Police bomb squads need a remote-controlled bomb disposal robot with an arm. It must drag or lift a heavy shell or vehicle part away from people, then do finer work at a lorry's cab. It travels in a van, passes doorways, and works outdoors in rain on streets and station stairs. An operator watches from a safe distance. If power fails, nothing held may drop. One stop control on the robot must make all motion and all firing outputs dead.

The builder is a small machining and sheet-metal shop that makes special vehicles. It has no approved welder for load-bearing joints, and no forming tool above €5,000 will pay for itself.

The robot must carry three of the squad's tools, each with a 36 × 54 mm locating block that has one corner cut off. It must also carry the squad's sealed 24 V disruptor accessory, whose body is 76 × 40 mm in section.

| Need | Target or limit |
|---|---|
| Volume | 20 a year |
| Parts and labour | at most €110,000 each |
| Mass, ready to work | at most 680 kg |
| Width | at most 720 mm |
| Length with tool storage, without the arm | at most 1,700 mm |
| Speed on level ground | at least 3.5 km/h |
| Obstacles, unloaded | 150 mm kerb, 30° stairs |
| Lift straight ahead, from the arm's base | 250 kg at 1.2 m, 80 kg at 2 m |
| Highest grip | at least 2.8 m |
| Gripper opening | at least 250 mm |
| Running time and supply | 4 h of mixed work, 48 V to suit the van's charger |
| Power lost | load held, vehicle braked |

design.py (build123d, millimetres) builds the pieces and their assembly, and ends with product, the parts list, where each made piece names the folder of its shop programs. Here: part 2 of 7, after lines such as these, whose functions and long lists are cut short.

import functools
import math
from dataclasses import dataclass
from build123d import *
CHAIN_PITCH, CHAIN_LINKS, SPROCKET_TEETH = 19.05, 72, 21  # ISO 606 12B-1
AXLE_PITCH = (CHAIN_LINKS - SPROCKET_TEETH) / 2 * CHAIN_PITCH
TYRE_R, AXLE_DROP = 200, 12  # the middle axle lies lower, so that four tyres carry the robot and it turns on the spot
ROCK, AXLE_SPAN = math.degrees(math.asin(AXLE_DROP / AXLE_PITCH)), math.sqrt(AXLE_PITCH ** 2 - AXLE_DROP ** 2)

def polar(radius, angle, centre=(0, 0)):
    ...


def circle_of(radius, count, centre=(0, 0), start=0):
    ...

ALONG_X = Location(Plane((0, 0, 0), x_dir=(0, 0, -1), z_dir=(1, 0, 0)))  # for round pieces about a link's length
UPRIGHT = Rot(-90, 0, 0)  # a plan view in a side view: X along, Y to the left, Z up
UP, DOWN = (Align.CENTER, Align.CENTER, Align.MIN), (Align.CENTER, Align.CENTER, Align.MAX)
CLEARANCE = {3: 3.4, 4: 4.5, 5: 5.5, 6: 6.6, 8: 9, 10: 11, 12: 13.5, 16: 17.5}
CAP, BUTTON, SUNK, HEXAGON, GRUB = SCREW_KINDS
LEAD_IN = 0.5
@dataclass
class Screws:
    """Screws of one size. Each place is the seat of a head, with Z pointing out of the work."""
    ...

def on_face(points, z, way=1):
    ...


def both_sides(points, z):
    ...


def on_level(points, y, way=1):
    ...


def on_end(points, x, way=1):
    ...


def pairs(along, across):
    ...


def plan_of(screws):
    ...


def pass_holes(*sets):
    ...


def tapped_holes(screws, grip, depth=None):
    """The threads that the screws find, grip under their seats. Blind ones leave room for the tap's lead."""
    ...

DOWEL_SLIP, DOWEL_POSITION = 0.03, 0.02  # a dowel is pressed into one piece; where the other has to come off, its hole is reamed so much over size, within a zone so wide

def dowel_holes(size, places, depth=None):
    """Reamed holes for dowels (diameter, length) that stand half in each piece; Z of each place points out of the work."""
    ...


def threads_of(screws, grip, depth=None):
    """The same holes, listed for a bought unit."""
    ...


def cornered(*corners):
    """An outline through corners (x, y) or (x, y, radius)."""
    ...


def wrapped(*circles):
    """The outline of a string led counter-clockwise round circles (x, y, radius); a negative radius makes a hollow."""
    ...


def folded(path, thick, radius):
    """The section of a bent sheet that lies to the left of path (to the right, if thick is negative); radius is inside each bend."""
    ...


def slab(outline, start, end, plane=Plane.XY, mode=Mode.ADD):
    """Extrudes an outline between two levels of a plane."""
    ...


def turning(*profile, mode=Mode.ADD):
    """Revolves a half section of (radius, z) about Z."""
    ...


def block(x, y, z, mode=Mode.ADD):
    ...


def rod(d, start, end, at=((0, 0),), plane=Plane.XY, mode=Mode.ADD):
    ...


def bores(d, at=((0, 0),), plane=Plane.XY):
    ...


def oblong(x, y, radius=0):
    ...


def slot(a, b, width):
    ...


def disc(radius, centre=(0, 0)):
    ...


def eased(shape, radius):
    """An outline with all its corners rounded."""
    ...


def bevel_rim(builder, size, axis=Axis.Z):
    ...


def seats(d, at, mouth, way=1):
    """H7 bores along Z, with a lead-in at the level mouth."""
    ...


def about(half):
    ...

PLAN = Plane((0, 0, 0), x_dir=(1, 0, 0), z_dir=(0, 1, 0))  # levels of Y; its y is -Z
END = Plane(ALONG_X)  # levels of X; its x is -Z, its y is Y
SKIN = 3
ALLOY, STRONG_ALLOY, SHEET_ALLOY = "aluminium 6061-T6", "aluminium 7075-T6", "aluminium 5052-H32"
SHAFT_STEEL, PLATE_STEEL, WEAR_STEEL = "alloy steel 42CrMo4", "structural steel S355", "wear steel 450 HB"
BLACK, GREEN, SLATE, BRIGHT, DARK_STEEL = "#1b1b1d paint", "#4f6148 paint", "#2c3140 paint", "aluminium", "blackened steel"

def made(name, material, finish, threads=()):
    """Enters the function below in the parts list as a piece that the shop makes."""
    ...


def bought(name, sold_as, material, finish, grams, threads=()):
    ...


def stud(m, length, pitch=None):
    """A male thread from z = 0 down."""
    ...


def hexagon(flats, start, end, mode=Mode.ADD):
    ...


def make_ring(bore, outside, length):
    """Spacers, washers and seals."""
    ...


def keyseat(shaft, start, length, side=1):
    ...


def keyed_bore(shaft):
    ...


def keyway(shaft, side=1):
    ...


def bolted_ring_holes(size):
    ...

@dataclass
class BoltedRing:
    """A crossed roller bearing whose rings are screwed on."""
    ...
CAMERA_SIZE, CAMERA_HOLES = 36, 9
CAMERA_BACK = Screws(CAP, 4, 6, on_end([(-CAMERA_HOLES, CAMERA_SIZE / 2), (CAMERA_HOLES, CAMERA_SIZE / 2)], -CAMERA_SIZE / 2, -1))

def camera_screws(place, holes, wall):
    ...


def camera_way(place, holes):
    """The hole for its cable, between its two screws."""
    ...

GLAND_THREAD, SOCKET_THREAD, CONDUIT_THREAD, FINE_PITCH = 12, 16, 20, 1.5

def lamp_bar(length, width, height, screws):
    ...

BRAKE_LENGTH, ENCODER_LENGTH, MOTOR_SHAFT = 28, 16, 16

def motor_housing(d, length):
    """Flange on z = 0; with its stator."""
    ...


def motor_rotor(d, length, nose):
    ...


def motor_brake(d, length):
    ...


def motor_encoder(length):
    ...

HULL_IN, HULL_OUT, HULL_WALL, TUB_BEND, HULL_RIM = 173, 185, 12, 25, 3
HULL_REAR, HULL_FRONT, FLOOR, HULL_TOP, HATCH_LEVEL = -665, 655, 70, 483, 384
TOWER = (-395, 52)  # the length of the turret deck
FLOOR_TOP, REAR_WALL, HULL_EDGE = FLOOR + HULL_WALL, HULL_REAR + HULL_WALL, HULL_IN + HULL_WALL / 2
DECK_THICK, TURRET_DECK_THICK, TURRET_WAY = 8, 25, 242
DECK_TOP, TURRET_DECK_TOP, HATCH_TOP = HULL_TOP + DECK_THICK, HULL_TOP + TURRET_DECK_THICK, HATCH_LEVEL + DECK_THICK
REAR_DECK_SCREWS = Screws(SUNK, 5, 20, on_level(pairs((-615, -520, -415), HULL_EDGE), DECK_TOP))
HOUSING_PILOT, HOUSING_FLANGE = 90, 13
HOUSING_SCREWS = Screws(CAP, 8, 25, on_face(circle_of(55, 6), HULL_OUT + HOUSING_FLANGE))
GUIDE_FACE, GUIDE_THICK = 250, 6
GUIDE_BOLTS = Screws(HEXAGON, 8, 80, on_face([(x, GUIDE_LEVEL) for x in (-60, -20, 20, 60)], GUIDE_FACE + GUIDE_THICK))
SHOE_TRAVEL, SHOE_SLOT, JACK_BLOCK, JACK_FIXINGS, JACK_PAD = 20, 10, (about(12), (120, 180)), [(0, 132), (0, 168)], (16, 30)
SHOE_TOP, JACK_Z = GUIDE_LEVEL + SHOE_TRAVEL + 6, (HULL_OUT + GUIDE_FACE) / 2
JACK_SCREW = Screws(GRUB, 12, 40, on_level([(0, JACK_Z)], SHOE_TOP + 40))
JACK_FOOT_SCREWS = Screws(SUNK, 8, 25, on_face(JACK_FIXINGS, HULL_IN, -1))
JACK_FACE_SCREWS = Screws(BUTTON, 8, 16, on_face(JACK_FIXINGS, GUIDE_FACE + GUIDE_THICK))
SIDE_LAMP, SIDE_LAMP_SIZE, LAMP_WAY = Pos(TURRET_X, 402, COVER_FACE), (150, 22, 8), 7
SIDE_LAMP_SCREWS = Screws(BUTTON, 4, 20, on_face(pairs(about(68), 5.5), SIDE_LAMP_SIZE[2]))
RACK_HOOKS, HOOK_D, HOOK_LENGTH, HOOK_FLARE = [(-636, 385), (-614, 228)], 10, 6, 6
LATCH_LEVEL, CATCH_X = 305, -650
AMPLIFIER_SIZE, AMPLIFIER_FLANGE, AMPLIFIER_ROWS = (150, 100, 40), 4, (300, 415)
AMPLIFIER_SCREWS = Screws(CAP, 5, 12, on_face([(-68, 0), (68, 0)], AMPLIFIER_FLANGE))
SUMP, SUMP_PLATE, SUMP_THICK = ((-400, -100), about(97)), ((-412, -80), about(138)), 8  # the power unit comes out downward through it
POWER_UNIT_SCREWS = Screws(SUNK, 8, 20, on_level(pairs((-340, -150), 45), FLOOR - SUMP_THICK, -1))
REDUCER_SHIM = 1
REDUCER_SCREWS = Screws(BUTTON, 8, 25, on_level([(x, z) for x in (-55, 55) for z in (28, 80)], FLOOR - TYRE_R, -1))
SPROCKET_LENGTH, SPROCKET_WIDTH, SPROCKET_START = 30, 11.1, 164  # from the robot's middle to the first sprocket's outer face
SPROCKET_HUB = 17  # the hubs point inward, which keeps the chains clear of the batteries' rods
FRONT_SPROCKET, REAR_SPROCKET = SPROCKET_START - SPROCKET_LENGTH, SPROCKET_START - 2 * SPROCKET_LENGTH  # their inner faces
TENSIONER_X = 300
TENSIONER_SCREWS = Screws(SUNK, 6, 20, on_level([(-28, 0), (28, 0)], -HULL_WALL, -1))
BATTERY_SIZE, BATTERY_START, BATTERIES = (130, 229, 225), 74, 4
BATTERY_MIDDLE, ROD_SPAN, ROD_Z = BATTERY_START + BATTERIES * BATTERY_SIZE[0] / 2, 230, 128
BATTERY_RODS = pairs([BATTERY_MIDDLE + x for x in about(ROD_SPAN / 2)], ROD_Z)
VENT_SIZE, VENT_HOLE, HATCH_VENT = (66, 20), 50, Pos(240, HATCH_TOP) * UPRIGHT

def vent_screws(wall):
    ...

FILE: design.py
@bought("Side lamp", "LED lamp bar 24 V 3 W, 150 x 22", "aluminium", "#b9bcc2 paint", 45)
def make_side_lamp():
    return lamp_bar(*SIDE_LAMP_SIZE, SIDE_LAMP_SCREWS)


# ---------------------------------------------------------------- Rear box

BOX_X, BOX_STEP, BOX_TOP, BOX_LOW, BOX_IN, BOX_OUT, LID_THICK = (-660, -428), -515, 657, 610, 153, 163, 10
BOX_EDGE, LID_TOP = (BOX_IN + BOX_OUT) / 2, BOX_TOP + LID_THICK
BOX_FOOT_SCREWS = Screws(SUNK, 5, 20, on_level(pairs((-635, -545, -455), BOX_EDGE), HULL_TOP, -1))
BOX_BACK_SCREWS = Screws(BUTTON, 5, 12, on_end(pairs((520, 575, 630), BOX_EDGE), BOX_X[0] - SKIN, -1))
BOX_FRONT_SCREWS = Screws(BUTTON, 5, 12, on_end(pairs((520, 580), BOX_EDGE), BOX_X[1] + SKIN) + on_level(pairs([-470], BOX_EDGE), BOX_LOW + SKIN))
LID_SCREWS = Screws(SUNK, 5, 20, on_level(pairs((-645, -590, -535), BOX_EDGE), LID_TOP))
RIB_PITCH, RIB_DEPTH = 12, 4
ANTENNA, ANTENNA_BASE_HEIGHT, COAX_WAY = Pos(-626, LID_TOP, 0) * UPRIGHT, 80, (-560, 0)
LID_GLANDS = [COAX_WAY, (-584, -120), (-530, -120)]  # the radio's lead loops outside between the last two
ANTENNA_SCREWS = Screws(CAP, 5, 20, on_face(circle_of(22, 3), -LID_THICK, -1))
STOP_BUTTON = Pos(-562, LID_TOP, 112) * UPRIGHT
STOP_SCREWS = Screws(CAP, 4, 16, on_face([(-20, -20), (20, 20)], -LID_THICK, -1))
ISOLATOR = Pos(-470, BOX_LOW + SKIN, 70) * UPRIGHT
ISOLATOR_SCREWS = Screws(CAP, 5, 10, on_face([(0, -24), (0, 24)], -SKIN, -1))
REAR_CAMERA = Pos(BOX_X[0] - SKIN - CAMERA_SIZE / 2, 590, 0) * UPRIGHT * Rot(0, 0, 180)
REAR_CAMERA_SCREWS = camera_screws(REAR_CAMERA, CAMERA_BACK, SKIN)
CHARGE_SOCKET = Pos(BOX_X[0] - SKIN, 605, -100) * Rot(0, 180, 0) * ALONG_X
CHARGE_SCREWS, CHARGE_HOLE = Screws(CAP, 4, 8, on_face([(-16, -16), (16, 16)], -SKIN, -1)), 26
BOX_VENT = Pos(BOX_X[0] - SKIN, 618, 100) * Rot(0, 180, 0) * ALONG_X
ARMING_SWITCH = Pos(BOX_X[0] - SKIN, 625, -48) * Rot(0, 180, 0) * ALONG_X  # its key stays with whoever works at the robot
SWITCH_THREAD, SWITCH_HOLE, SWITCH_NOTCH, SWITCH_DEPTH = 22, 22.3, (3.2, 13), 42  # IEC 60947-5-1
BOX_SEAM, BOX_PANEL = 583, 2  # the upper half of each side is clad
BOX_PANEL_SCREWS = Screws(BUTTON, 4, 10, both_sides([(-625, 594), (-540, 594), (-450, 594), (-620, 640), (-560, 640)], BOX_OUT + BOX_PANEL))
DECK_WAY = ((-526, -432), (-40, 40))
# On the rear deck: middle (x, z), size, what it is sold as, grams
MODULES = {"Computer": ((-590, -50), (120, 190, 65), "fanless computer 24 V 40 W with two CAN ports, Ethernet switch, video encoder and tilt sensor", 2100),
           "Radio": ((-590, 100), (120, 80, 45), "COFDM data radio 24 V 15 W", 650),
           "Converter": ((-475, -100), (80, 90, 50), "DC converter 48 V to 24 V 20 A, with a terminal and fuse block for its input, its outputs, the arm and the charger", 700),
           "Contactor": ((-478, 100), (90, 90, 60), "safety contactor unit: two monitored contactors 48 V 200 A in series, precharge relay and resistor, two-channel stop input, charger interlock, switched output 24 V 10 A, battery monitor", 1400)}


def module_screws(size):
    return Screws(SUNK, 5, 16, on_face([(side * (size[0] / 2 - 12), side * (size[1] / 2 - 12)) for side in (1, -1)], -DECK_THICK, -1))


def module_place(middle):
    return Pos(middle[0], DECK_TOP, middle[1]) * UPRIGHT


def module(size):
    with BuildPart() as case:
        slab(oblong(about(size[0] / 2), about(size[1] / 2), 4), 0, size[2] - 8)
        slab(oblong((size[0] / 2 - 22, size[0] / 2 - 4), about(size[1] / 2 - 6), 2), 0, size[2])  # its row of keyed sockets
        tapped_holes(module_screws(size), DECK_THICK)
    return case.part


for name, (_, size, sold_as, grams) in MODULES.items():
    bought(name, sold_as, "aluminium", "dark grey paint", grams, threads_of(module_screws(size), DECK_THICK))(functools.partial(module, size))


@made("Rear deck", ALLOY, BLACK)
def make_rear_deck():
    with BuildPart() as deck:
        slab(oblong((HULL_REAR, TOWER[0] - 1), about(HULL_OUT)), HULL_TOP, DECK_TOP, PLAN)
        slab(oblong(*DECK_WAY, 12), HULL_TOP, DECK_TOP, PLAN, Mode.SUBTRACT)
        pass_holes(REAR_DECK_SCREWS, BOX_FOOT_SCREWS, *[module_screws(size).at(module_place(middle)) for middle, size, *_ in MODULES.values()])
    return deck.part


@made("Rear box side", ALLOY, BLACK)
def make_rear_box_side():
    with BuildPart() as side:
        slab(cornered((BOX_X[0], DECK_TOP), (BOX_X[1], DECK_TOP), (BOX_X[1], BOX_LOW, 5), (BOX_STEP, BOX_LOW, 5), (BOX_STEP, BOX_TOP), (BOX_X[0], BOX_TOP)), BOX_IN, BOX_OUT)
        for screws, grip in ((BOX_FOOT_SCREWS, DECK_THICK), (BOX_BACK_SCREWS, SKIN), (BOX_FRONT_SCREWS, SKIN), (LID_SCREWS, LID_THICK)):
            tapped_holes(screws.right, grip)
        bores(BOX_PANEL_SCREWS.m, plan_of(BOX_PANEL_SCREWS.right))
    return side.part


@made("Rear box panel", SHEET_ALLOY, BLACK)
def make_rear_box_panel():
    rear, front = BOX_X[0] - SKIN, BOX_X[1] + SKIN
    with BuildPart() as panel:
        slab(cornered((rear, BOX_SEAM, 2), (front, BOX_SEAM, 2), (front, BOX_LOW + SKIN, 7), (BOX_STEP + SKIN, BOX_LOW + SKIN, 4), (BOX_STEP + SKIN, BOX_TOP), (rear, BOX_TOP)), 0, BOX_PANEL)
        bores(CLEARANCE[BOX_PANEL_SCREWS.m], plan_of(BOX_PANEL_SCREWS.right))
    return panel.part


@made("Rear box back", SHEET_ALLOY, BLACK)
def make_rear_box_back():
    with BuildPart() as back:
        slab(oblong(about(BOX_OUT), (DECK_TOP, BOX_TOP)), BOX_X[0] - SKIN, BOX_X[0], END)
        pass_holes(BOX_BACK_SCREWS, REAR_CAMERA_SCREWS, CHARGE_SCREWS.at(CHARGE_SOCKET), vent_screws(SKIN).at(BOX_VENT))
        bores(CHARGE_HOLE + 1, plane=Plane(CHARGE_SOCKET))
        bores(VENT_HOLE, plane=Plane(BOX_VENT))
        slab(disc(SWITCH_HOLE / 2) + oblong(about(SWITCH_NOTCH[0] / 2), (0, SWITCH_NOTCH[1])), -SKIN, 0, Plane(ARMING_SWITCH), Mode.SUBTRACT)
        camera_way(REAR_CAMERA, CAMERA_BACK)
    return back.part


@made("Rear box front", SHEET_ALLOY, BLACK)
def make_rear_box_front():
    with BuildPart() as front:
        slab(folded([(BOX_STEP, BOX_TOP), (BOX_STEP, BOX_LOW), (BOX_X[1], BOX_LOW), (BOX_X[1], DECK_TOP)], SKIN, 4), *about(BOX_OUT))
        pass_holes(BOX_FRONT_SCREWS, ISOLATOR_SCREWS.at(ISOLATOR))
        rod(30, -SKIN, 0, plane=Plane(ISOLATOR), mode=Mode.SUBTRACT)
    return front.part


@made("Rear box lid", ALLOY, BLACK)
def make_rear_box_lid():
    with BuildPart() as lid:
        slab(oblong((BOX_X[0] - SKIN, BOX_STEP + SKIN), about(BOX_OUT + 2), 4), BOX_TOP, LID_TOP, PLAN)
        for k in range(-5, 13):
            rear, front = -650 if abs(k) > 3 else -583, -602 if 9 <= k <= 11 else -526
            if k:
                slab(slot((rear, k * RIB_PITCH), (front, k * RIB_PITCH), RIB_PITCH / 2 + 1), LID_TOP - RIB_DEPTH, LID_TOP, PLAN, Mode.SUBTRACT)
        pass_holes(LID_SCREWS, ANTENNA_SCREWS.at(ANTENNA), STOP_SCREWS.at(STOP_BUTTON))
        bores(GLAND_THREAD, [(x, -z) for x, z in LID_GLANDS], PLAN)
        bores(14, plane=Plane(STOP_BUTTON))
    return lid.part


@made("Antenna base", ALLOY, BRIGHT)
def make_antenna_base():
    with BuildPart() as base:
        turning((0, 0), (36, 0), (36, 40), (17, ANTENNA_BASE_HEIGHT), (0, ANTENNA_BASE_HEIGHT))
        tapped_holes(ANTENNA_SCREWS, LID_THICK)
        rod(12, ANTENNA_BASE_HEIGHT - 22, ANTENNA_BASE_HEIGHT, mode=Mode.SUBTRACT)
    return base.part


@bought("Cable gland", "cable gland M12 x 1.5 for 3 to 6.5 mm, IP68", "PA6", "black plastic", 4, stud(GLAND_THREAD, 7, FINE_PITCH))
def make_cable_gland():
    with BuildPart() as gland:
        turning((0, -7), (GLAND_THREAD / 2, -7), (GLAND_THREAD / 2, 0), (7, 0), (7, 19, 3), (0, 19))
        hexagon(15, 0, 4)
        hexagon(15, 8, 14)
        bores(5.2)
    return gland.part


GLAND_ELBOW = (22, 16)  # its mouth's reach and height


@bought("Elbow gland", "swivel elbow cable gland M12 x 1.5 for 3 to 6.5 mm, IP68", "PA6", "black plastic", 7, stud(GLAND_THREAD, 7, FINE_PITCH))
def make_elbow_gland():
    """Its mouth looks along +X."""
    reach, high = GLAND_ELBOW
    centre = Axis((high, 0, 0), (0, 1, 0))
    with BuildPart() as gland:
        rod(GLAND_THREAD, -7, 0)
        hexagon(15, 0, 3)
        revolve(disc(6), centre, 90)
        rod(14, high, reach, [(0, high)], Plane.YZ)
        rod(6, -7, 0, mode=Mode.SUBTRACT)
        revolve(disc(3), centre, 90, mode=Mode.SUBTRACT)
        rod(6, high, reach, [(0, high)], Plane.YZ, Mode.SUBTRACT)
    return gland.part


@bought("Antenna", "collinear antenna 2.3 GHz, 410 mm, on a spring foot with M12 stud", "PVC", "black plastic", 420, stud(12, 16))
def make_antenna():
    with BuildPart() as antenna:
        turning((0, -16), (6, -16), (6, 0), (17, 0), (19, 25), (17, 50), (10, 55), (10, 75), (13, 80), (13, 410, 5), (0, 410))
    return antenna.part


STOP_STATION, STOP_BOX = "emergency stop switch, low housing 68 x 68 x 24, 40 mm head, 2 NC, 24 V 3 A", (68, 24)


@bought("Stop button box", STOP_STATION, "PC", "black plastic", 110, threads_of(STOP_SCREWS, LID_THICK))
def make_stop_button_box():
    with BuildPart() as box:
        slab(oblong(about(STOP_BOX[0] / 2), about(STOP_BOX[0] / 2), 5), 0, STOP_BOX[1])
        bevel_rim(box, 2)
        tapped_holes(STOP_SCREWS, LID_THICK)
    return box.part


@bought("Stop button", STOP_STATION, "PC", "#c0281e plastic", 35)
def make_stop_button():
    with BuildPart() as button:
        turning((0, 0), (14.5, 0), (14.5, 11), (10, 11), (10, 16), (20, 16), (20, 28, 8), (0, 30))
    return button.part


@bought("Isolator", "battery isolator switch 48 V 250 A", "PA6", "black plastic", 240, threads_of(ISOLATOR_SCREWS, SKIN))
def make_isolator():
    with BuildPart() as switch:
        slab(oblong(about(32), about(32), 8), 0, 14)
        rod(48, 14, 20)
        slab(slot((0, -18), (0, 18), 12), 20, 32)
        tapped_holes(ISOLATOR_SCREWS, SKIN)
    return switch.part


@bought("Arming switch", "key switch M22 x 1.5, IP65, two positions, key comes out only when off, 24 V 5 A", "stainless steel", "steel", 70, stud(SWITCH_THREAD, 16, FINE_PITCH))
def make_arming_switch():
    with BuildPart() as switch:
        turning((0, -SWITCH_DEPTH), (9.5, -SWITCH_DEPTH), (9.5, -16), (SWITCH_THREAD / 2, -16), (SWITCH_THREAD / 2, 0), (15, 0), (15, 7), (13, 9), (9, 9), (9, 8), (0, 8))
        block(about(SWITCH_NOTCH[0] / 2 - 0.1), (0, SWITCH_NOTCH[1] - 0.3), (1 - SKIN, 0))
        block(about(1), about(4), (0, 8), Mode.SUBTRACT)
    return switch.part


@bought("Switch nut", "panel nut M22 x 1.5", "brass", "nickel", 7, [{"male": False, "d": SWITCH_THREAD, "pitch": FINE_PITCH, "from": [0, 0, 0], "to": [0, 0, 5]}])
def make_switch_nut():
    with BuildPart() as nut:
        hexagon(27, 0, 5)
        bores(SWITCH_THREAD)
    return nut.part


@bought("Charge socket", "keyed charging socket, 2 poles, 60 V 20 A, flanged, with cap", "PA6", "black plastic", 45, threads_of(CHARGE_SCREWS, SKIN, 6))
def make_charge_socket():
    with BuildPart() as socket:
        slab(oblong(about(22), about(22), 5), 0, 8)
        rod(CHARGE_HOLE, -28, 11)
        tapped_holes(CHARGE_SCREWS, SKIN, 6)
    return socket.part


# ---------------------------------------------------------------- Tool rack

RACK_SHEET, RACK_IN, RACK_CORNER, RACK_SLOPE, RACK_FOOT = 4, HULL_OUT + 1, (-673, 427), 8, 222
RACK_OUT, RACK_SIDE_LENGTH, RACK_FRONT, RACK_LIFT = RACK_IN + RACK_SHEET, 108, -618, 12  # lifted so far, it comes off under the fenders
RACK = Pos(*RACK_CORNER) * UPRIGHT * Rot(0, -RACK_SLOPE, 0)  # under its top plate
BASE_THICK, POCKET_SIZE, POCKET_FAN = 12, (75, 110, 50), 13
POCKET_PLACES = [Pos(-102, 0, RACK_SHEET), *[Pos(-82, side * 132, RACK_SHEET) * Rot(0, 0, -side * POCKET_FAN) for side in (1, -1)]]
POCKET_SCREWS = Screws(CAP, 6, 30, on_face([(0, -42), (0, 42)], -RACK_SHEET, -1))
BASE_SCREWS = Screws(BUTTON, 4, 16, on_face([(62, 0), *pairs([50], 36)], BASE_THICK))
POCKET_RELIEF = (52, 8.5)  # the bevel in front, under a stowed tool's sensor: its straight length and its depth
MAGNETS = Screws(CAP, 6, 12, on_end([(y, BASE_THICK + 10) for y in (-36, -13, 13, 36)], POCKET_SIZE[0] / 2))
HANDLE_SPAN, HANDLE_REACH, HANDLE_D, HANDLE_BEND = 84, 36, 10, 15
HANDLE = Pos(*RACK_CORNER) * Rot(0, 0, RACK_SLOPE) * Pos(-58, -13)
HANDLE_SCREWS = Screws(CAP, 5, 12, on_face([(-HANDLE_SPAN / 2, 0), (HANDLE_SPAN / 2, 0)], -RACK_SHEET, -1))
LATCH = Pos(CATCH_X - 22, LATCH_LEVEL, RACK_OUT)
LATCH_SCREWS = Screws(CAP, 4, 8, on_face([(-10, 0), (-28, 0)], -RACK_SHEET, -1))


@made("Rack side", SHEET_ALLOY, BLACK)
def make_rack_side():
    (x, upper), front = RACK_HOOKS[0], RACK_HOOKS[1][0] + 18
    tip, half = polar(RACK_SIDE_LENGTH, 180 + RACK_SLOPE, RACK_CORNER), HOOK_D / 2 + 0.1
    with BuildPart() as side:
        slab(cornered((RACK_FRONT, 404, 6), (RACK_CORNER[0] + RACK_SHEET, RACK_CORNER[1]), RACK_CORNER, tip, (tip[0] + 3, tip[1] - 24, 4), (-700, 388, 50), (RACK_CORNER[0] - 5, RACK_FOOT, 4), (front, RACK_FOOT, 6), (front, RACK_FOOT + 26, 6), (RACK_FRONT, RACK_FOOT + 48, 10)), 0, RACK_SHEET)
        for along, y in RACK_HOOKS:
            slab(slot((along, y - 0.1), (along, y - RACK_LIFT), 2 * half), 0, RACK_SHEET, mode=Mode.SUBTRACT)
        low, high = upper - RACK_LIFT - half, upper - RACK_LIFT + half + 0.5
        slab(cornered((x, low), (x + 4, low), (RACK_FRONT + 1, low - HOOK_FLARE), (RACK_FRONT + 1, high + HOOK_FLARE), (x + 9, high), (x, high)), 0, RACK_SHEET, mode=Mode.SUBTRACT)
        block((CATCH_X - 8, RACK_FRONT), (LATCH_LEVEL - RACK_LIFT - 9, LATCH_LEVEL + 12), (0, RACK_SHEET), Mode.SUBTRACT)
        pass_holes(HANDLE_SCREWS.at(HANDLE * Pos(0, 0, RACK_SHEET)), LATCH_SCREWS.at(LATCH * Pos(0, 0, -RACK_IN)))
    return side.part


@made("Rack back", SHEET_ALLOY, BLACK)
def make_rack_back():
    top = RACK_CORNER[1]
    half = [(RACK_IN, top), (RACK_IN, RACK_FOOT), (150, RACK_FOOT, 4), (150, top - 60, 6), (125, top - 60, 4), (125, top - 35, 4), (80, top - 35, 4), (80, top - 65, 6), (35, top - 65, 6), (35, top - 35, 4)]
    with BuildPart() as back:
        slab(cornered(*half, *[(-z, *rest) for z, *rest in half[::-1]]), RACK_CORNER[0], RACK_CORNER[0] + RACK_SHEET, END)
    return back.part


@made("Rack top", SHEET_ALLOY, BLACK)
def make_rack_top():
    half = [(RACK_SHEET, RACK_OUT), (-RACK_SIDE_LENGTH - 4, RACK_OUT, 4), (-140, 62)]
    with BuildPart() as top:
        slab(cornered(*half, *[(x, -y, *r) for x, y, *r in half[::-1]]), 0, RACK_SHEET)
        pass_holes(POCKET_SCREWS.at(*POCKET_PLACES))
        tapped_holes(BASE_SCREWS.at(*POCKET_PLACES), BASE_THICK, RACK_SHEET)
        bores(22, [tuple(place.position)[:2] for place in POCKET_PLACES])
    return top.part


@made("Pocket base", ALLOY, BLACK)
def make_pocket_base():
    half = [(76, 14, 6), (52, 52, 6), (-POCKET_SIZE[0] / 2 - 2, 58, 8)]
    with BuildPart() as base:
        slab(cornered(*half, *[(x, -y, r) for x, y, r in half[::-1]]), 0, BASE_THICK)
        bevel_rim(base, 2)
        pass_holes(POCKET_SCREWS, BASE_SCREWS)
        bores(22)
    return base.part


def relief_ends():
    return [(POCKET_SIZE[0] / 2 + LEAD_IN, y, BASE_THICK + POCKET_SIZE[2] - POCKET_RELIEF[1]) for y in about(POCKET_RELIEF[0] / 2)]


@made("Tool pocket", "acetal (POM)", "black plastic")
def make_tool_pocket(relieved=True):
    long, wide, high = POCKET_SIZE
    with BuildPart() as pocket:
        slab(oblong(about(long / 2), about(wide / 2), 12), BASE_THICK, BASE_THICK + high)
        # 1 of play round a tool's locating piece; one corner is cut off, so that a tool goes in only with its sensor toward the magnets
        slab(cornered((19, -28, 9), (19, 28, 9), (-3, 28, 9), (-19, 12, 9), (-19, -28, 9)), BASE_THICK, BASE_THICK + high, mode=Mode.SUBTRACT)
        chamfer(pocket.faces().sort_by(Axis.Z)[-1].inner_wires()[0].edges(), 5)
        tapped_holes(POCKET_SCREWS, RACK_SHEET + BASE_THICK)
        tapped_holes(MAGNETS, 0)
        if relieved:
            (start, end), depth = relief_ends(), POCKET_RELIEF[1]
            with Locations(start, end):
                Cone(0, depth + 1, depth + 1, align=UP, mode=Mode.SUBTRACT)
            slab(Pos(start[0], start[2]) * cornered((0, 0), (depth + 1, depth + 1), (-depth - 1, depth + 1)), start[1], end[1], Plane.XZ, Mode.SUBTRACT)
    return pocket.part


@bought("Pocket magnet", "actuating magnet in a brass housing with a slotted head, M6 x 12", "brass", "nickel", 2, stud(MAGNETS.m, MAGNETS.length))
def make_pocket_magnet():
    with BuildPart() as magnet:
        rod(MAGNETS.m, -MAGNETS.length, 0)
        rod(MAGNETS.m + 2.5, 0, 2)
        block(about(0.5), about(MAGNETS.m), (0.8, 2), Mode.SUBTRACT)
    return magnet.part


@made("Rack handle", "stainless steel 304", "steel")
def make_rack_handle():
    half = HANDLE_SPAN / 2
    with BuildPart() as handle:
        with BuildLine() as path:
            FilletPolyline((-half, 0, 0), (-half, 0, HANDLE_REACH), (half, 0, HANDLE_REACH), (half, 0, 0), radius=HANDLE_BEND)
        sweep(disc(HANDLE_D / 2, (-half, 0)), path.line)
        tapped_holes(HANDLE_SCREWS, RACK_SHEET)
    return handle.part


TOGGLE_LATCH = "over-centre draw latch 62 x 20 with tapped base, 500 N"


@bought("Rack latch", TOGGLE_LATCH, "zinc steel", "zinc steel", 16, threads_of(LATCH_SCREWS, RACK_SHEET, 6))
def make_rack_latch():
    with BuildPart() as latch:
        slab(cornered((-38, 0), (5, 0), (5, 12, 4), (-20, 12, 10), (-38, 8)), *about(7.5), Plane.XZ)
        slab(oblong((-8, 24.5), about(10), 3) - oblong((-5.5, 22), about(7.4), 1), 3.5, 6)
        block((-8, -5), about(9), (3.5, 6))
        tapped_holes(LATCH_SCREWS, RACK_SHEET, 6)
    return latch.part


@bought("Latch catch", "keeper for an over-centre draw latch 62 x 20", "zinc steel", "zinc steel", 6)
def make_latch_catch():
    with BuildPart() as catch:
        slab(cornered((28, 0), (28, 2), (0, 2), (0, 11), (3, 11), (3, 13), (-2.5, 13, 2), (-2.5, 0, 2)), *about(6.5), Plane.XZ)
        bores(CLEARANCE[4], [(10, 0), (22, 0)])
    return catch.part


# ---------------------------------------------------------------- Running gear: each piece lies about Z, at its distance from the robot's middle

AXLE_D, AXLE_END_D, COLLAR_D = 40, 35, 50
BEARING_D, BEARING_WIDTH, CUP_WIDTH = 68, 19, 14.5  # 32008
INNER_BEARING, OUTER_BEARING, SEAL_SEAT, HOUSING_END = SPROCKET_START + BEARING_WIDTH, 206, (72, 230), 238
HUB_START, RIM_WEB = 244, (288, 310)
ROLLER_D, ROLLER_WIDTH, CHAIN_WIDTH, CHAIN_PIN, LINK_PLATE, SLEEVE_END = 12.07, 11.68, 19.4, (5.72, 22.7), 16, 30
SPROCKET_R = CHAIN_PITCH / 2 / math.sin(math.pi / SPROCKET_TEETH)
AXLE_INNER_ENDS = {"rear": SLEEVE_END, "middle": REAR_SPROCKET, "front": FRONT_SPROCKET}  # the shaft is 1 shorter than what it carries
AXLE_KEYS = {"rear": (32, 100), "middle": (105, 56), "front": (136, 25)}  # start and length
SECOND_KEYS = {**AXLE_KEYS, "rear": (106, 25)}  # opposite the first: each sprocket sits on two keys
WHEEL_KEY, END_WASHER = (251, 56), 6
HUB_R, DRIVE_PINS, DRIVE_PIN, DRIVE_PIN_HOLE = 50, pairs([0], 38), (10, 24), 14  # two dowels, shut in blind holes, let rim and pulley share the key
WHEEL_BOLT = Screws(HEXAGON, 16, 35, on_face([(0, 0)], RIM_WEB[1] + END_WASHER))
PULLEY_R, PULLEY_GROOVES, TRACK_Z, TRACK_THICK, TRACK_TOOTH = 161, 32, (200, 255), 7, 7
PULLEY_FLANGE = (PULLEY_R + 6, TRACK_Z[0] - 4, TRACK_Z[0] - 0.5)  # the track runs between it and the tyre
TYRE_Z, RIM_SEAT, RIM_LIP, RIM_INSIDE, SPOKES, KNOBS, TYRE_GRIP = (258, 326), 131, 140, 122, 7, 36, 0.25


def sprocket_bolt(axle):
    return Screws(HEXAGON, 12, 30, on_face([(0, 0)], AXLE_INNER_ENDS[axle] - END_WASHER, -1))


@made("Axle housing", ALLOY, BLACK)
def make_axle_housing():
    start, pilot, r, seal, flange = INNER_BEARING - BEARING_WIDTH, HOUSING_PILOT / 2 - 0.05, BEARING_D / 2 - 0.02, SEAL_SEAT[0] / 2, HULL_OUT + HOUSING_FLANGE
    with BuildPart() as housing:
        turning((r + LEAD_IN, start), (pilot - 1, start), (pilot, start + 1), (pilot, HULL_OUT), (65, HULL_OUT), (65, flange), (43, flange), (43, HOUSING_END - 1), (42, HOUSING_END),
                (seal + LEAD_IN, HOUSING_END), (seal, HOUSING_END - LEAD_IN), (seal, SEAL_SEAT[1]), (r + LEAD_IN, SEAL_SEAT[1]), (r, SEAL_SEAT[1] - LEAD_IN), (r, OUTER_BEARING), (r - 4, OUTER_BEARING),
                (r - 4, INNER_BEARING), (r, INNER_BEARING), (r, start + LEAD_IN))
        pass_holes(HOUSING_SCREWS)
    return housing.part


TAPER_BEARING, RACEWAY = "taper roller bearing 32008, 40 x 68 x 19", (28.2, 31.8)


def taper_cup(outside, cup_width, raceway):
    with BuildPart() as cup:
        turning((raceway[0], 0), (outside / 2, 0, 1), (outside / 2, cup_width), (raceway[1], cup_width))
    return cup.part


def taper_cone(bore, width, cup_width, raceway):
    r, (low, high) = bore / 2, (radius - 0.04 for radius in raceway)
    with BuildPart() as cone:  # the row of rollers is one ridge on it
        turning((r, 0), (r + 3, 0), (r + 3, 2), (low + 2 * (high - low) / cup_width, 2), (high, cup_width), (r + 7, cup_width + 1), (r + 7, width), (r, width, 1))
    return cone.part


@bought("Axle bearing cup", TAPER_BEARING, "bearing steel 100Cr6", "ground steel", 89)
def make_axle_bearing_cup():
    return taper_cup(BEARING_D, CUP_WIDTH, RACEWAY)


@bought("Axle bearing cone", TAPER_BEARING, "bearing steel 100Cr6", "ground steel", 181)
def make_axle_bearing_cone():
    return taper_cone(AXLE_D, BEARING_WIDTH, CUP_WIDTH, RACEWAY)


@bought("Axle seal", "shaft seal 50 x 72 x 8, double lip, NBR", "rubber NBR", "black rubber", 30)
def make_axle_seal():
    return make_ring(COLLAR_D, SEAL_SEAT[0], HOUSING_END - SEAL_SEAT[1])


def axle(which):
    start, end, seat = AXLE_INNER_ENDS[which] + 1, RIM_WEB[1] - 1, SPROCKET_START + 3
    small, r, hub, collar = AXLE_END_D / 2 - 0.02, AXLE_D / 2 + 0.02, AXLE_D / 2 - 0.04, OUTER_BEARING + BEARING_WIDTH
    with BuildPart() as shaft:
        turning((0, start), (small - 1, start), (small, start + 1), (small, seat), (r - 1, seat), (r, seat + 1), (r, collar), (COLLAR_D / 2 - 1, collar), (COLLAR_D / 2, collar + 1), (COLLAR_D / 2, HUB_START),
                (hub, HUB_START), (hub, end - 1), (hub - 1, end), (0, end))
        keyseat(AXLE_END_D, *AXLE_KEYS[which])
        keyseat(AXLE_END_D, *SECOND_KEYS[which], -1)
        keyseat(AXLE_D, *WHEEL_KEY)
        tapped_holes(WHEEL_BOLT, END_WASHER + 1)
        tapped_holes(sprocket_bolt(which), END_WASHER + 1)
    return shaft.part


@made("Rear axle", SHAFT_STEEL, DARK_STEEL)
def make_rear_axle():
    return axle("rear")


@made("Middle axle", SHAFT_STEEL, DARK_STEEL)
def make_middle_axle():
    return axle("middle")


@made("Front axle", SHAFT_STEEL, DARK_STEEL)
def make_front_axle():
    return axle("front")


@made("Bearing spacer", "steel C45", DARK_STEEL)
def make_bearing_spacer():
    """Between the cones: it takes the end bolt's pull, and is lapped to its bearings for no end play."""
    return make_ring(AXLE_D + 0.2, 46, OUTER_BEARING - INNER_BEARING)


@made("Wheel washer", WEAR_STEEL, DARK_STEEL)
def make_wheel_washer():
    """Like the sprocket washer, it bridges a hub's bore under the end bolt's whole pull, so it is hard."""
    return make_ring(CLEARANCE[16], 64, END_WASHER)


@made("Sprocket washer", WEAR_STEEL, DARK_STEEL)
def make_sprocket_washer():
    return make_ring(CLEARANCE[12], 45, END_WASHER)


@made("Sprocket spacer", "steel C45", DARK_STEEL)
def make_sprocket_spacer():
    return make_ring(AXLE_END_D + 0.1, 52, SPROCKET_LENGTH)


@bought("Sprocket", f"sprocket 12B-1, {SPROCKET_TEETH} teeth, bore 35, two keyways 10", "steel C45", DARK_STEEL, 1250)
def make_sprocket():
    seat, tips, inner, outer = 0.505 * ROLLER_D, SPROCKET_R + 4.3, SPROCKET_HUB, SPROCKET_HUB + SPROCKET_WIDTH
    gap = wrapped((SPROCKET_R, 0, seat), (SPROCKET_R + 9.5, -12), (SPROCKET_R + 9.5, 12))
    with BuildPart() as sprocket:
        turning((0, 0), (40, 0), (40, inner), (tips - 8, inner), (tips, inner + 2), (tips, outer - 2), (tips - 8, outer), (26, outer), (26, SPROCKET_LENGTH), (0, SPROCKET_LENGTH))
        slab(Sketch([Rot(0, 0, 360 * k / SPROCKET_TEETH) * gap for k in range(SPROCKET_TEETH)]) & disc(tips + 0.2), inner, outer, mode=Mode.SUBTRACT)
        keyed_bore(AXLE_END_D)
        keyway(AXLE_END_D, -1)
    return sprocket.part

def round_a_loop(length, radius, pitch, step, count, start=0):
    """Points at even steps round two wheels, from the top of the one at the origin toward the one at length along X."""
    points = []
    for k in range(count):
        lap, along = divmod(k + start, count / 2)
        past = along - length / pitch
        x, y = (along * pitch, radius) if past <= 1e-6 else polar(radius, 90 - past * step, (length, 0))
        points.append((length - x, -y) if lap else (x, y))
    return points


@bought("Chain", f"roller chain 12B-1, simplex, {CHAIN_LINKS} pitches", "steel", DARK_STEEL, 1600)
def make_chain():
    band = slot((0, 0), (AXLE_PITCH, 0), 2 * SPROCKET_R + LINK_PLATE) - slot((0, 0), (AXLE_PITCH, 0), 2 * SPROCKET_R - LINK_PLATE)
    step = 360 / SPROCKET_TEETH
    joints = round_a_loop(AXLE_PITCH, SPROCKET_R, CHAIN_PITCH, step, CHAIN_LINKS, ROCK / step)
    with BuildPart() as chain:  # its link plates are one band on each side
        rod(ROLLER_D, *about(ROLLER_WIDTH / 2), joints)
        slab(band, ROLLER_WIDTH / 2, CHAIN_WIDTH / 2)
        slab(band, -CHAIN_WIDTH / 2, -ROLLER_WIDTH / 2)
        rod(CHAIN_PIN[0], *about(CHAIN_PIN[1] / 2), joints)
    return chain.part


@bought("Chain tensioner", "spring chain tensioner for 12B-1, 60 N, with a ratchet and a flanged polyethylene shoe", "HDPE", "black plastic", 140, threads_of(TENSIONER_SCREWS, HULL_WALL))
def make_chain_tensioner():
    top = TYRE_R - AXLE_DROP * (1 - TENSIONER_X / AXLE_SPAN) - (SPROCKET_R + LINK_PLATE / 2) / math.cos(math.radians(ROCK)) - FLOOR_TOP
    sole = [(*polar(along, ROCK, (0, top)), 40) for along in (10, -10)]
    with BuildPart() as tensioner:
        block(about(40), (0, 28), about(CHAIN_WIDTH / 2 + 3))
        slab(cornered((-36, 28), (36, 28), (36, top - 8, 4), *sole, (-36, top - 8, 4)), *about(CHAIN_WIDTH / 2 + 0.2))
        for side in (1, -1):  # two cheeks guide the chain's plates, under its pins
            slab(oblong(about(36), (28, top + 3.5), 3), *sorted((side * (CHAIN_WIDTH / 2 + 0.2), side * (CHAIN_WIDTH / 2 + 3))))
        tapped_holes(TENSIONER_SCREWS, HULL_WALL)
    return tensioner.part


@made("Track pulley", ALLOY, BLACK)
def make_track_pulley():
    (flange, inner, side), outer = PULLEY_FLANGE, TRACK_Z[1] + 1
    with BuildPart() as pulley:
        turning((0, HUB_START), (PULLEY_R - 16, HUB_START), (PULLEY_R - 16, inner), (flange, inner), (flange, side), (PULLEY_R, side), (PULLEY_R, outer), (HUB_R, outer), (HUB_R, RIM_WEB[0]), (0, RIM_WEB[0]))
        rod(2 * TRACK_TOOTH + 3, side, outer, circle_of(PULLEY_R, PULLEY_GROOVES), mode=Mode.SUBTRACT)
        rod(DRIVE_PIN[0], RIM_WEB[0] - DRIVE_PIN_HOLE, RIM_WEB[0], DRIVE_PINS, mode=Mode.SUBTRACT)
        seats(AXLE_D, [(0, 0)], HUB_START, -1)
        keyed_bore(AXLE_D)
    return pulley.part


@bought("Track", "steel-corded rubber track 55 wide, 92 teeth inside and out, 2955 +2/-0 round", "rubber", "black rubber", 2300)
def make_track():
    """Its lower run dips under the middle pulley. It is drawn as it goes on, with both shoes up; they take up 5."""
    back = PULLEY_R + TRACK_THICK

    def course(radius):
        return wrapped((0, 0, radius), (AXLE_SPAN, -AXLE_DROP, radius), (2 * AXLE_SPAN, 0, radius))

    def teeth(radius):
        points = round_a_loop(2 * AXLE_SPAN, radius, AXLE_SPAN / 15, 360 / PULLEY_GROOVES, PULLEY_GROOVES + 60)
        return [(x, y - (y < 0) * AXLE_DROP * max(0, 1 - abs(x / AXLE_SPAN - 1))) for x, y in points]

    with BuildPart() as track:
        slab(course(back) - course(PULLEY_R), *TRACK_Z)
        rod(2 * TRACK_TOOTH, *TRACK_Z, teeth(PULLEY_R - 0.5))
        slab(Sketch([disc(9, p) for p in teeth(back - 2)]) - course(back - 1), *TRACK_Z)
    return track.part


def rim_panels():
    """The sunk panel between two spokes, and the pad in it; both lie on +X."""
    half = 180 / SPOKES
    spokes = [Rot(0, 0, side * half) * cornered((50, -20), (130, -2), (130, 2), (50, 20)) for side in (1, -1)]
    wedge = lambda angle: cornered((0, 0), polar(200, -angle), polar(200, angle))
    return eased(((disc(RIM_INSIDE - 3) - disc(66)) & wedge(half)) - spokes, 7), eased((disc(103) - disc(75)) & wedge(13), 7)


@made("Rim", ALLOY, "#26242b paint")
def make_rim():
    (inner, outer), (back, face), turns = TYRE_Z, RIM_WEB, [Rot(0, 0, 360 * k / SPOKES) for k in range(SPOKES)]
    panel, pad = rim_panels()
    with BuildPart() as rim:
        turning((0, back), (RIM_INSIDE, back), (RIM_INSIDE, inner), (RIM_SEAT - 1, inner), (RIM_SEAT, inner + 1), (RIM_SEAT, outer - 6), (RIM_LIP, outer - 6), (RIM_LIP, outer - 1), (RIM_LIP - 1, outer),
                (RIM_INSIDE + 6, outer), (RIM_INSIDE, outer - 6), (RIM_INSIDE, face), (0, face))
        slab(Sketch([turn * panel for turn in turns]), face - 9, face, mode=Mode.SUBTRACT)
        slab(Sketch([turn * pad for turn in turns]), face - 14, face, mode=Mode.SUBTRACT)
        bores(9, [p for side in (1, -1) for p in circle_of(87, SPOKES, start=side * 6.5)])
        rod(DRIVE_PIN[0] + DOWEL_SLIP, back, back + DRIVE_PIN_HOLE, DRIVE_PINS, mode=Mode.SUBTRACT)
        seats(AXLE_D, [(0, 0)], back, -1)
        keyed_bore(AXLE_D)
    return rim.part


@bought("Tyre", "solid rubber press-on tyre 400 x 68, knobbed, on a steel base band", "rubber", "#2a2b2d rubber", 5200)
def make_tyre():
    (inner, outer), root = TYRE_Z, TYRE_R - 11
    tread = [corner for z in (inner + 20, outer - 24) for corner in ((TYRE_R, z), (root + 2, z), (root + 2, z + 4), (TYRE_R, z + 4))]
    with BuildPart() as tyre:
        turning((RIM_SEAT - TYRE_GRIP, inner), (TYRE_R - 20, inner), (TYRE_R - 4, inner + 3), (TYRE_R, inner + 10), *tread, (TYRE_R, outer - 10), (TYRE_R - 4, outer - 3), (TYRE_R - 20, outer),
                (RIM_LIP + 12, outer), (RIM_LIP + 8, outer - 3), (RIM_LIP + 0.2, outer - 3), (RIM_LIP + 0.2, outer - 6), (RIM_SEAT - TYRE_GRIP, outer - 6))
        gap = cornered((root, -5), (TYRE_R + 1, -7), (TYRE_R + 1, 7), (root, 5))
        slab(Sketch([Rot(0, 0, 360 * (k + 0.5) / KNOBS) * gap for k in range(KNOBS)]), inner, outer, mode=Mode.SUBTRACT)
    return tyre.part


SHOE_SOLE = TYRE_R - PULLEY_R + TRACK_TOOTH + 1


@made("Track shoe", "acetal (POM)", "black plastic")
def make_track_shoe(slotted=True):
    with BuildPart() as shoe:
        slab(cornered((-66, SHOE_SOLE, 30), (66, SHOE_SOLE, 30), (82, SHOE_SOLE + 10, 3), (82, SHOE_TOP, 6), (-82, SHOE_TOP, 6), (-82, SHOE_SOLE + 10, 3)), HULL_OUT, GUIDE_FACE)
        for x, y in plan_of(GUIDE_BOLTS) if slotted else ():
            slab(slot((x, y), (x, SHOE_TOP), SHOE_SLOT), HULL_OUT, GUIDE_FACE, mode=Mode.SUBTRACT)
        dowel_holes(JACK_PAD, on_level([(0, JACK_Z)], SHOE_TOP), JACK_PAD[1])
    return shoe.part


@made("Jack block", ALLOY, BLACK)
def make_jack_block():
    low, high = JACK_BLOCK[1]
    with BuildPart() as jack:
        block(*JACK_BLOCK, (HULL_OUT, GUIDE_FACE))
        rod(JACK_SCREW.m, low, (low + high) / 2, [(0, -JACK_Z)], PLAN, Mode.SUBTRACT)
        rod(CLEARANCE[JACK_SCREW.m], (low + high) / 2, high, [(0, -JACK_Z)], PLAN, Mode.SUBTRACT)
        tapped_holes(JACK_FOOT_SCREWS, HULL_WALL)
        tapped_holes(JACK_FACE_SCREWS, GUIDE_THICK)
    return jack.part


@made("Guide plate", ALLOY, BLACK)
def make_guide_plate():
    with BuildPart() as plate:
        slab(cornered((-82, SHOE_SOLE + 1, 6), (82, SHOE_SOLE + 1, 6), (82, 110), (72, 192, 6), (-72, 192, 6), (-82, 110)), GUIDE_FACE, GUIDE_FACE + GUIDE_THICK)
        for side in (1, -1):
            slab(cornered(*[(side * x, y, 5) for x, y in ((20, 118), (56, 118), (60, 182), (12, 182))]), GUIDE_FACE, GUIDE_FACE + GUIDE_THICK, mode=Mode.SUBTRACT)
        pass_holes(GUIDE_BOLTS, JACK_FACE_SCREWS)
    return plate.part


# ---------------------------------------------------------------- Travel drives and supply

TRAVEL_RATIO, TRAVEL_MOTOR, REDUCER_Z, REDUCER_HALF, SLEEVE_D = 57, (98, 150), (12, 96), 75, 50
TRAVEL_UNIT = f"right-angle gearbox {TRAVEL_RATIO} to 1, 450 N m, hollow shaft 35, with brushless motor 48 V 1.5 kW, spring brake 24 V and encoder"
TRAVEL_MOTOR_PLACE = Pos(0, REDUCER_HALF, sum(REDUCER_Z) / 2) * UPRIGHT


@bought("Travel reducer", TRAVEL_UNIT, "cast iron", "dark grey paint", 13400, threads_of(REDUCER_SCREWS, HULL_WALL + REDUCER_SHIM))
def make_travel_reducer():
    foot = FLOOR_TOP + REDUCER_SHIM - TYRE_R
    with BuildPart() as case:
        slab(cornered((-REDUCER_HALF, foot), (REDUCER_HALF, foot), (REDUCER_HALF, REDUCER_HALF, 20), (-REDUCER_HALF, REDUCER_HALF, 20)), *REDUCER_Z)
        bores(SLEEVE_D + 0.1)
        rod(MOTOR_SHAFT + 0.1, -REDUCER_HALF, 0, plane=Plane(TRAVEL_MOTOR_PLACE), mode=Mode.SUBTRACT)
        tapped_holes(REDUCER_SCREWS, HULL_WALL + REDUCER_SHIM)
    return case.part


@made("Reducer shim", "stainless steel 304", "steel")
def make_reducer_shim():
    """Its thickness is picked to bring the gearbox in line with its axle."""
    with BuildPart() as shim:
        slab(oblong(about(REDUCER_HALF), (-REDUCER_Z[1], -REDUCER_Z[0]), 3), FLOOR_TOP - TYRE_R, FLOOR_TOP + REDUCER_SHIM - TYRE_R, PLAN)
        pass_holes(REDUCER_SCREWS)
    return shim.part


@bought("Travel reducer output", TRAVEL_UNIT, "alloy steel", "steel", 680)
def make_travel_reducer_output():
    with BuildPart() as sleeve:
        rod(SLEEVE_D, SLEEVE_END, REAR_SPROCKET)
        keyed_bore(AXLE_END_D)
    return sleeve.part


def enter_motor(name, sold_as, size, nose, grams):
    """The four parts of a gear motor that stand on its gearbox."""
    for part, shape, material, finish, share in (("motor", functools.partial(motor_housing, *size), "aluminium", "black anodised", 0.55), ("rotor", functools.partial(motor_rotor, *size, nose), "steel", "steel", 0.25),
                                                 ("brake", functools.partial(motor_brake, *size), "steel", "zinc steel", 0.17), ("encoder", functools.partial(motor_encoder, size[1]), "aluminium", "#27508f paint", 0.03)):
        bought(f"{name} {part}", sold_as, material, finish, round(share * grams))(shape)


enter_motor("Travel", TRAVEL_UNIT, TRAVEL_MOTOR, REDUCER_HALF - SLEEVE_D / 2 - 0.1, 7400)


@bought("Amplifier", "brushless servo amplifier 48 V, 60 A, 120 A peak, CAN, brake output", "aluminium", "#27508f paint", 900)
def make_amplifier():
    long, wide, high = AMPLIFIER_SIZE
    with BuildPart() as amplifier:
        slab(oblong(about(long / 2), about(wide / 2), 4), 0, AMPLIFIER_FLANGE)
        slab(oblong(about(long / 2 - 14), about(wide / 2 - 2), 4), 0, high - 8)
        block((long / 2 - 36, long / 2 - 18), about(wide / 2 - 8), (0, high))  # terminals and keyed sockets
        pass_holes(AMPLIFIER_SCREWS)
    return amplifier.part


PUMP_BLOCK, PUMP_TOP, PUMP_PORTS = (-245, -200), 210, [(-222, 25), (-222, -25)]
TANK_PORT, FILLER, FILLER_THREAD, FILLER_TAIL = (-135, -60), (12, -130), 20, 40  # x, z; the filler stands on the turret deck, under the hood


@bought("Power unit", "hydraulic power unit, brushless 48 V 2 kW, gear pump 5 l/min at 180 bar, relief 210 bar, 2 l tank, filter, pressure, level and temperature sensors", "aluminium", "dark grey paint", 21000,
        threads_of(POWER_UNIT_SCREWS, SUMP_THICK))
def make_power_unit():
    with BuildPart() as unit:
        block((-360, -130), (FLOOR, FLOOR + 22), about(60))
        rod(124, -395, PUMP_BLOCK[0], [(0, FLOOR + 74)], END)
        block(PUMP_BLOCK, (FLOOR, PUMP_TOP), about(66))
        slab(oblong(about(90), (FLOOR + 10, PUMP_TOP - 7), 15), PUMP_BLOCK[1], -105, END)
        rod(19, PUMP_TOP - 7, PUMP_TOP + 12, [(TANK_PORT[0], -TANK_PORT[1])], PLAN)  # for the filler's hose
        rod(19, PUMP_TOP, PUMP_TOP + 12, PUMP_PORTS, PLAN)  # G1/4 hose fittings
        tapped_holes(POWER_UNIT_SCREWS, SUMP_THICK)
    return unit.part


@bought("Oil filler", "remote filler and breather M20 x 1.5, with hose tail", "PA6", "black plastic", 30, stud(FILLER_THREAD, 14, FINE_PITCH))
def make_oil_filler():
    with BuildPart() as filler:
        turning((4.5, -FILLER_TAIL), (7, -FILLER_TAIL), (7, -14), (FILLER_THREAD / 2, -14), (FILLER_THREAD / 2, 0), (12, 0), (12, 5), (17, 5), (17, 16, 3), (0, 16), (0, 10), (4.5, 10))
        hexagon(27, 0, 5)
        rod(9, 0, 5, mode=Mode.SUBTRACT)
    return filler.part


TRAY_TOP, TRAY_END = FLOOR_TOP + 12, 585  # the tray lifts the front battery over the bend of the chin
BATTERY_TOP, TERMINALS, TERMINAL_HEIGHT, CLAMP_THICK = TRAY_TOP + BATTERY_SIZE[2], [(0, -85), (0, 85)], 14, 8
BATTERY_PLACES = [Pos(BATTERY_START + (k + 0.5) * BATTERY_SIZE[0], TRAY_TOP) * UPRIGHT for k in range(BATTERIES)]
# The cases may be 2 over their size each way: the frame is two halves, which are pushed up to the row in slots, and it touches them only through foam
FRAME_THICK, FRAME_BAR, FRAME_SLIDE, FRAME_ARM, FRAME_HALF = 10, 8, 4, 230, ROD_Z + 12
FOAM_SIZE, FOAM_FITTED, CLAMP_PAD, CLAMP_PAD_FITTED = (200, 10, 4), 3, (410, 50, 3), 2.5
FRAME_END, FRAME_SIDE = BATTERIES * BATTERY_SIZE[0] / 2 + FOAM_FITTED, BATTERY_SIZE[1] / 2 + FOAM_FITTED  # its inner faces, from the middle of the row
FRAME_HALVES = [Pos(BATTERY_MIDDLE, TRAY_TOP) * Rot(0, turn, 0) for turn in (0, 180)]
FOAM_PLACES = on_end([(FRAME_THICK / 2, 0)], FRAME_END, -1) + [Pos(FRAME_END - FRAME_ARM / 2, FRAME_THICK / 2, side * FRAME_SIDE) * Rot(90 + 90 * side, 0, 0) for side in (1, -1)]
CLAMP_BOTTOM = BATTERY_TOP + CLAMP_PAD_FITTED
BATTERY_ROD, FUSE, FUSE_SIZE = 275, Pos(150, CLAMP_BOTTOM + CLAMP_THICK) * UPRIGHT, (80, 40, 35)
bought("Main fuse", "fuse 150 A 58 V in its holder", "PA6", "black plastic", 160, threads_of(module_screws(FUSE_SIZE), CLAMP_THICK))(functools.partial(module, FUSE_SIZE))


@bought("Battery", "AGM lead battery 12 V 60 Ah", "PP", "dark grey plastic", 19000)
def make_battery():
    long, wide, high = BATTERY_SIZE
    with BuildPart() as battery:
        slab(oblong(about(long / 2 - 0.1), about(wide / 2), 5), 0, high)
        rod(18, high, high + TERMINAL_HEIGHT, TERMINALS)
    return battery.part


@made("Battery clamp", ALLOY, BRIGHT)
def make_battery_clamp():
    levels = CLAMP_BOTTOM, CLAMP_BOTTOM + CLAMP_THICK
    with BuildPart() as clamp:
        slab(oblong((FUSE.position.X - FUSE_SIZE[0] / 2 - 6, BATTERY_MIDDLE + CLAMP_PAD[0] / 2 + 10), about(CLAMP_PAD[1] / 2 + 5), 10), *levels, PLAN)
        for x, _ in BATTERY_RODS[:2]:
            slab(oblong((x - 22, x + 22), about(FRAME_HALF), 8), *levels, PLAN)
        bores(CLEARANCE[8], BATTERY_RODS, PLAN)
        pass_holes(module_screws(FUSE_SIZE).at(FUSE))
    return clamp.part


@made("Battery tray", ALLOY, BRIGHT)
def make_battery_tray():
    with BuildPart() as tray:
        slab(oblong((BATTERY_START - 14, TRAY_END), about(FRAME_HALF), 10), FLOOR_TOP, TRAY_TOP, PLAN)
        bores(CLEARANCE[8], BATTERY_RODS, PLAN)
        for place in BATTERY_PLACES:
            slab(oblong((place.position.X - 40, place.position.X + 36), about(90), 12), FLOOR_TOP, TRAY_TOP, PLAN, Mode.SUBTRACT)
    return tray.part


@made("Battery frame", ALLOY, BRIGHT)
def make_battery_frame():
    """One half: a U round the end of the row."""
    start = FRAME_END - FRAME_ARM
    with BuildPart() as frame:
        slab(oblong((start, FRAME_END + FRAME_BAR), about(FRAME_HALF), 6), 0, FRAME_THICK, PLAN)
        slab(oblong((0, FRAME_END), about(FRAME_SIDE), 3), 0, FRAME_THICK, PLAN, Mode.SUBTRACT)
        for z in about(ROD_Z):
            slab(slot(*[(ROD_SPAN / 2 + x, z) for x in about(FRAME_SLIDE)], CLEARANCE[8]), 0, FRAME_THICK, PLAN, Mode.SUBTRACT)
    return frame.part


def strip(long, wide, thick):
    with BuildPart() as pad:
        block(about(long / 2), about(wide / 2), (0, thick))
    return pad.part


bought("Battery foam", "self-adhesive EPDM foam strip {} x {} x {}".format(*FOAM_SIZE), "foam", "black foam", 1)(functools.partial(strip, *FOAM_SIZE))
bought("Battery pad", "self-adhesive NBR strip {} x {} x {}".format(*CLAMP_PAD), "rubber NBR", "black rubber", 80)(functools.partial(strip, *CLAMP_PAD))


def make_threaded_rod(m, length):
    with BuildPart() as bar:
        rod(m, -length, 0)
    return bar.part


# ---------------------------------------------------------------- Turret: about Z, at true heights

SLEW_RING = BoltedRing(bore=160, outside=295, width=35, track=227.5, roller=14, holes=12, m=10, inner_circle=184, outer_circle=270, sink=10.8, inner_holes=10)
SLEW_BEARING = "crossed roller bearing 160 x 295 x 35, bolted, sealed"
RING_BOTTOM = TURRET_DECK_TOP - 5  # in a recess that centres it
RING_TOP, SHAFT_FLANGE, TURRET_BASE_THICK = RING_BOTTOM + SLEW_RING.width, 14, 20
BASE_BOTTOM = RING_TOP + SHAFT_FLANGE
BASE_TOP, BASE_SIZE, BASE_SWEEP, BASE_PILOT, CABLE_BORE = BASE_BOTTOM + TURRET_BASE_THICK, (175, 152), 221, (110, 6), 37
GEAR_MODULE, WHEEL_TEETH, PINION_TEETH, GEAR_Z, BACKLASH, WHEEL_PILOT = 3, 80, 20, (435, 470), 0.1, 80
PINION_X, PINION_BORE, PINION_Z, GEARHEAD_PILOT = GEAR_MODULE * (WHEEL_TEETH + PINION_TEETH) / 2, 32, (422, GEAR_Z[1] + 10), 80
BRIDGE_Z, BRIDGE_POSTS, POST_SPIGOT = (406, 418), pairs((-130, 130), 110), (16, 5)  # the posts' spigots set the gears' centres
UNION_STEM, UNION_BOTTOM, UNION_PORTS, UNION_BUSH = 58, 320, (62, 340), (8, 11, 2)  # its ports' reach and height; its bushes' bore, outside and flange
UNION_TOP, UNION_MOUNTS = BRIDGE_Z[0] - UNION_BUSH[2], circle_of(41, 4, start=45)
SINK = 11  # the depth of an M10 counterbore
OUTER_RING_SCREWS = Screws(CAP, 10, 40, on_face(bolted_ring_holes(SLEW_RING)[0], RING_TOP - SLEW_RING.sink))
INNER_RING_SCREWS = Screws(CAP, 10, 45, on_face(bolted_ring_holes(SLEW_RING)[1], BASE_TOP - SINK))
WHEEL_CIRCLE = 50
WHEEL_SCREWS = Screws(CAP, 8, 50, on_face(circle_of(WHEEL_CIRCLE, 8), GEAR_Z[0], -1))
WHEEL_DOWEL, WHEEL_DOWELS = (10, 24), circle_of(WHEEL_CIRCLE, 4, start=22.5)  # they carry the slewing torque in shear: 110 MPa at its peak
BRIDGE_SCREWS = Screws(CAP, 10, 100, on_face(BRIDGE_POSTS, BRIDGE_Z[0], -1))
GEARHEAD_SCREWS = Screws(CAP, 8, 25, on_face(circle_of(50, 4, (PINION_X, 0), 45), BRIDGE_Z[1]))
UNION_THREADS = Screws(CAP, 6, 10, on_face(UNION_MOUNTS, UNION_TOP))
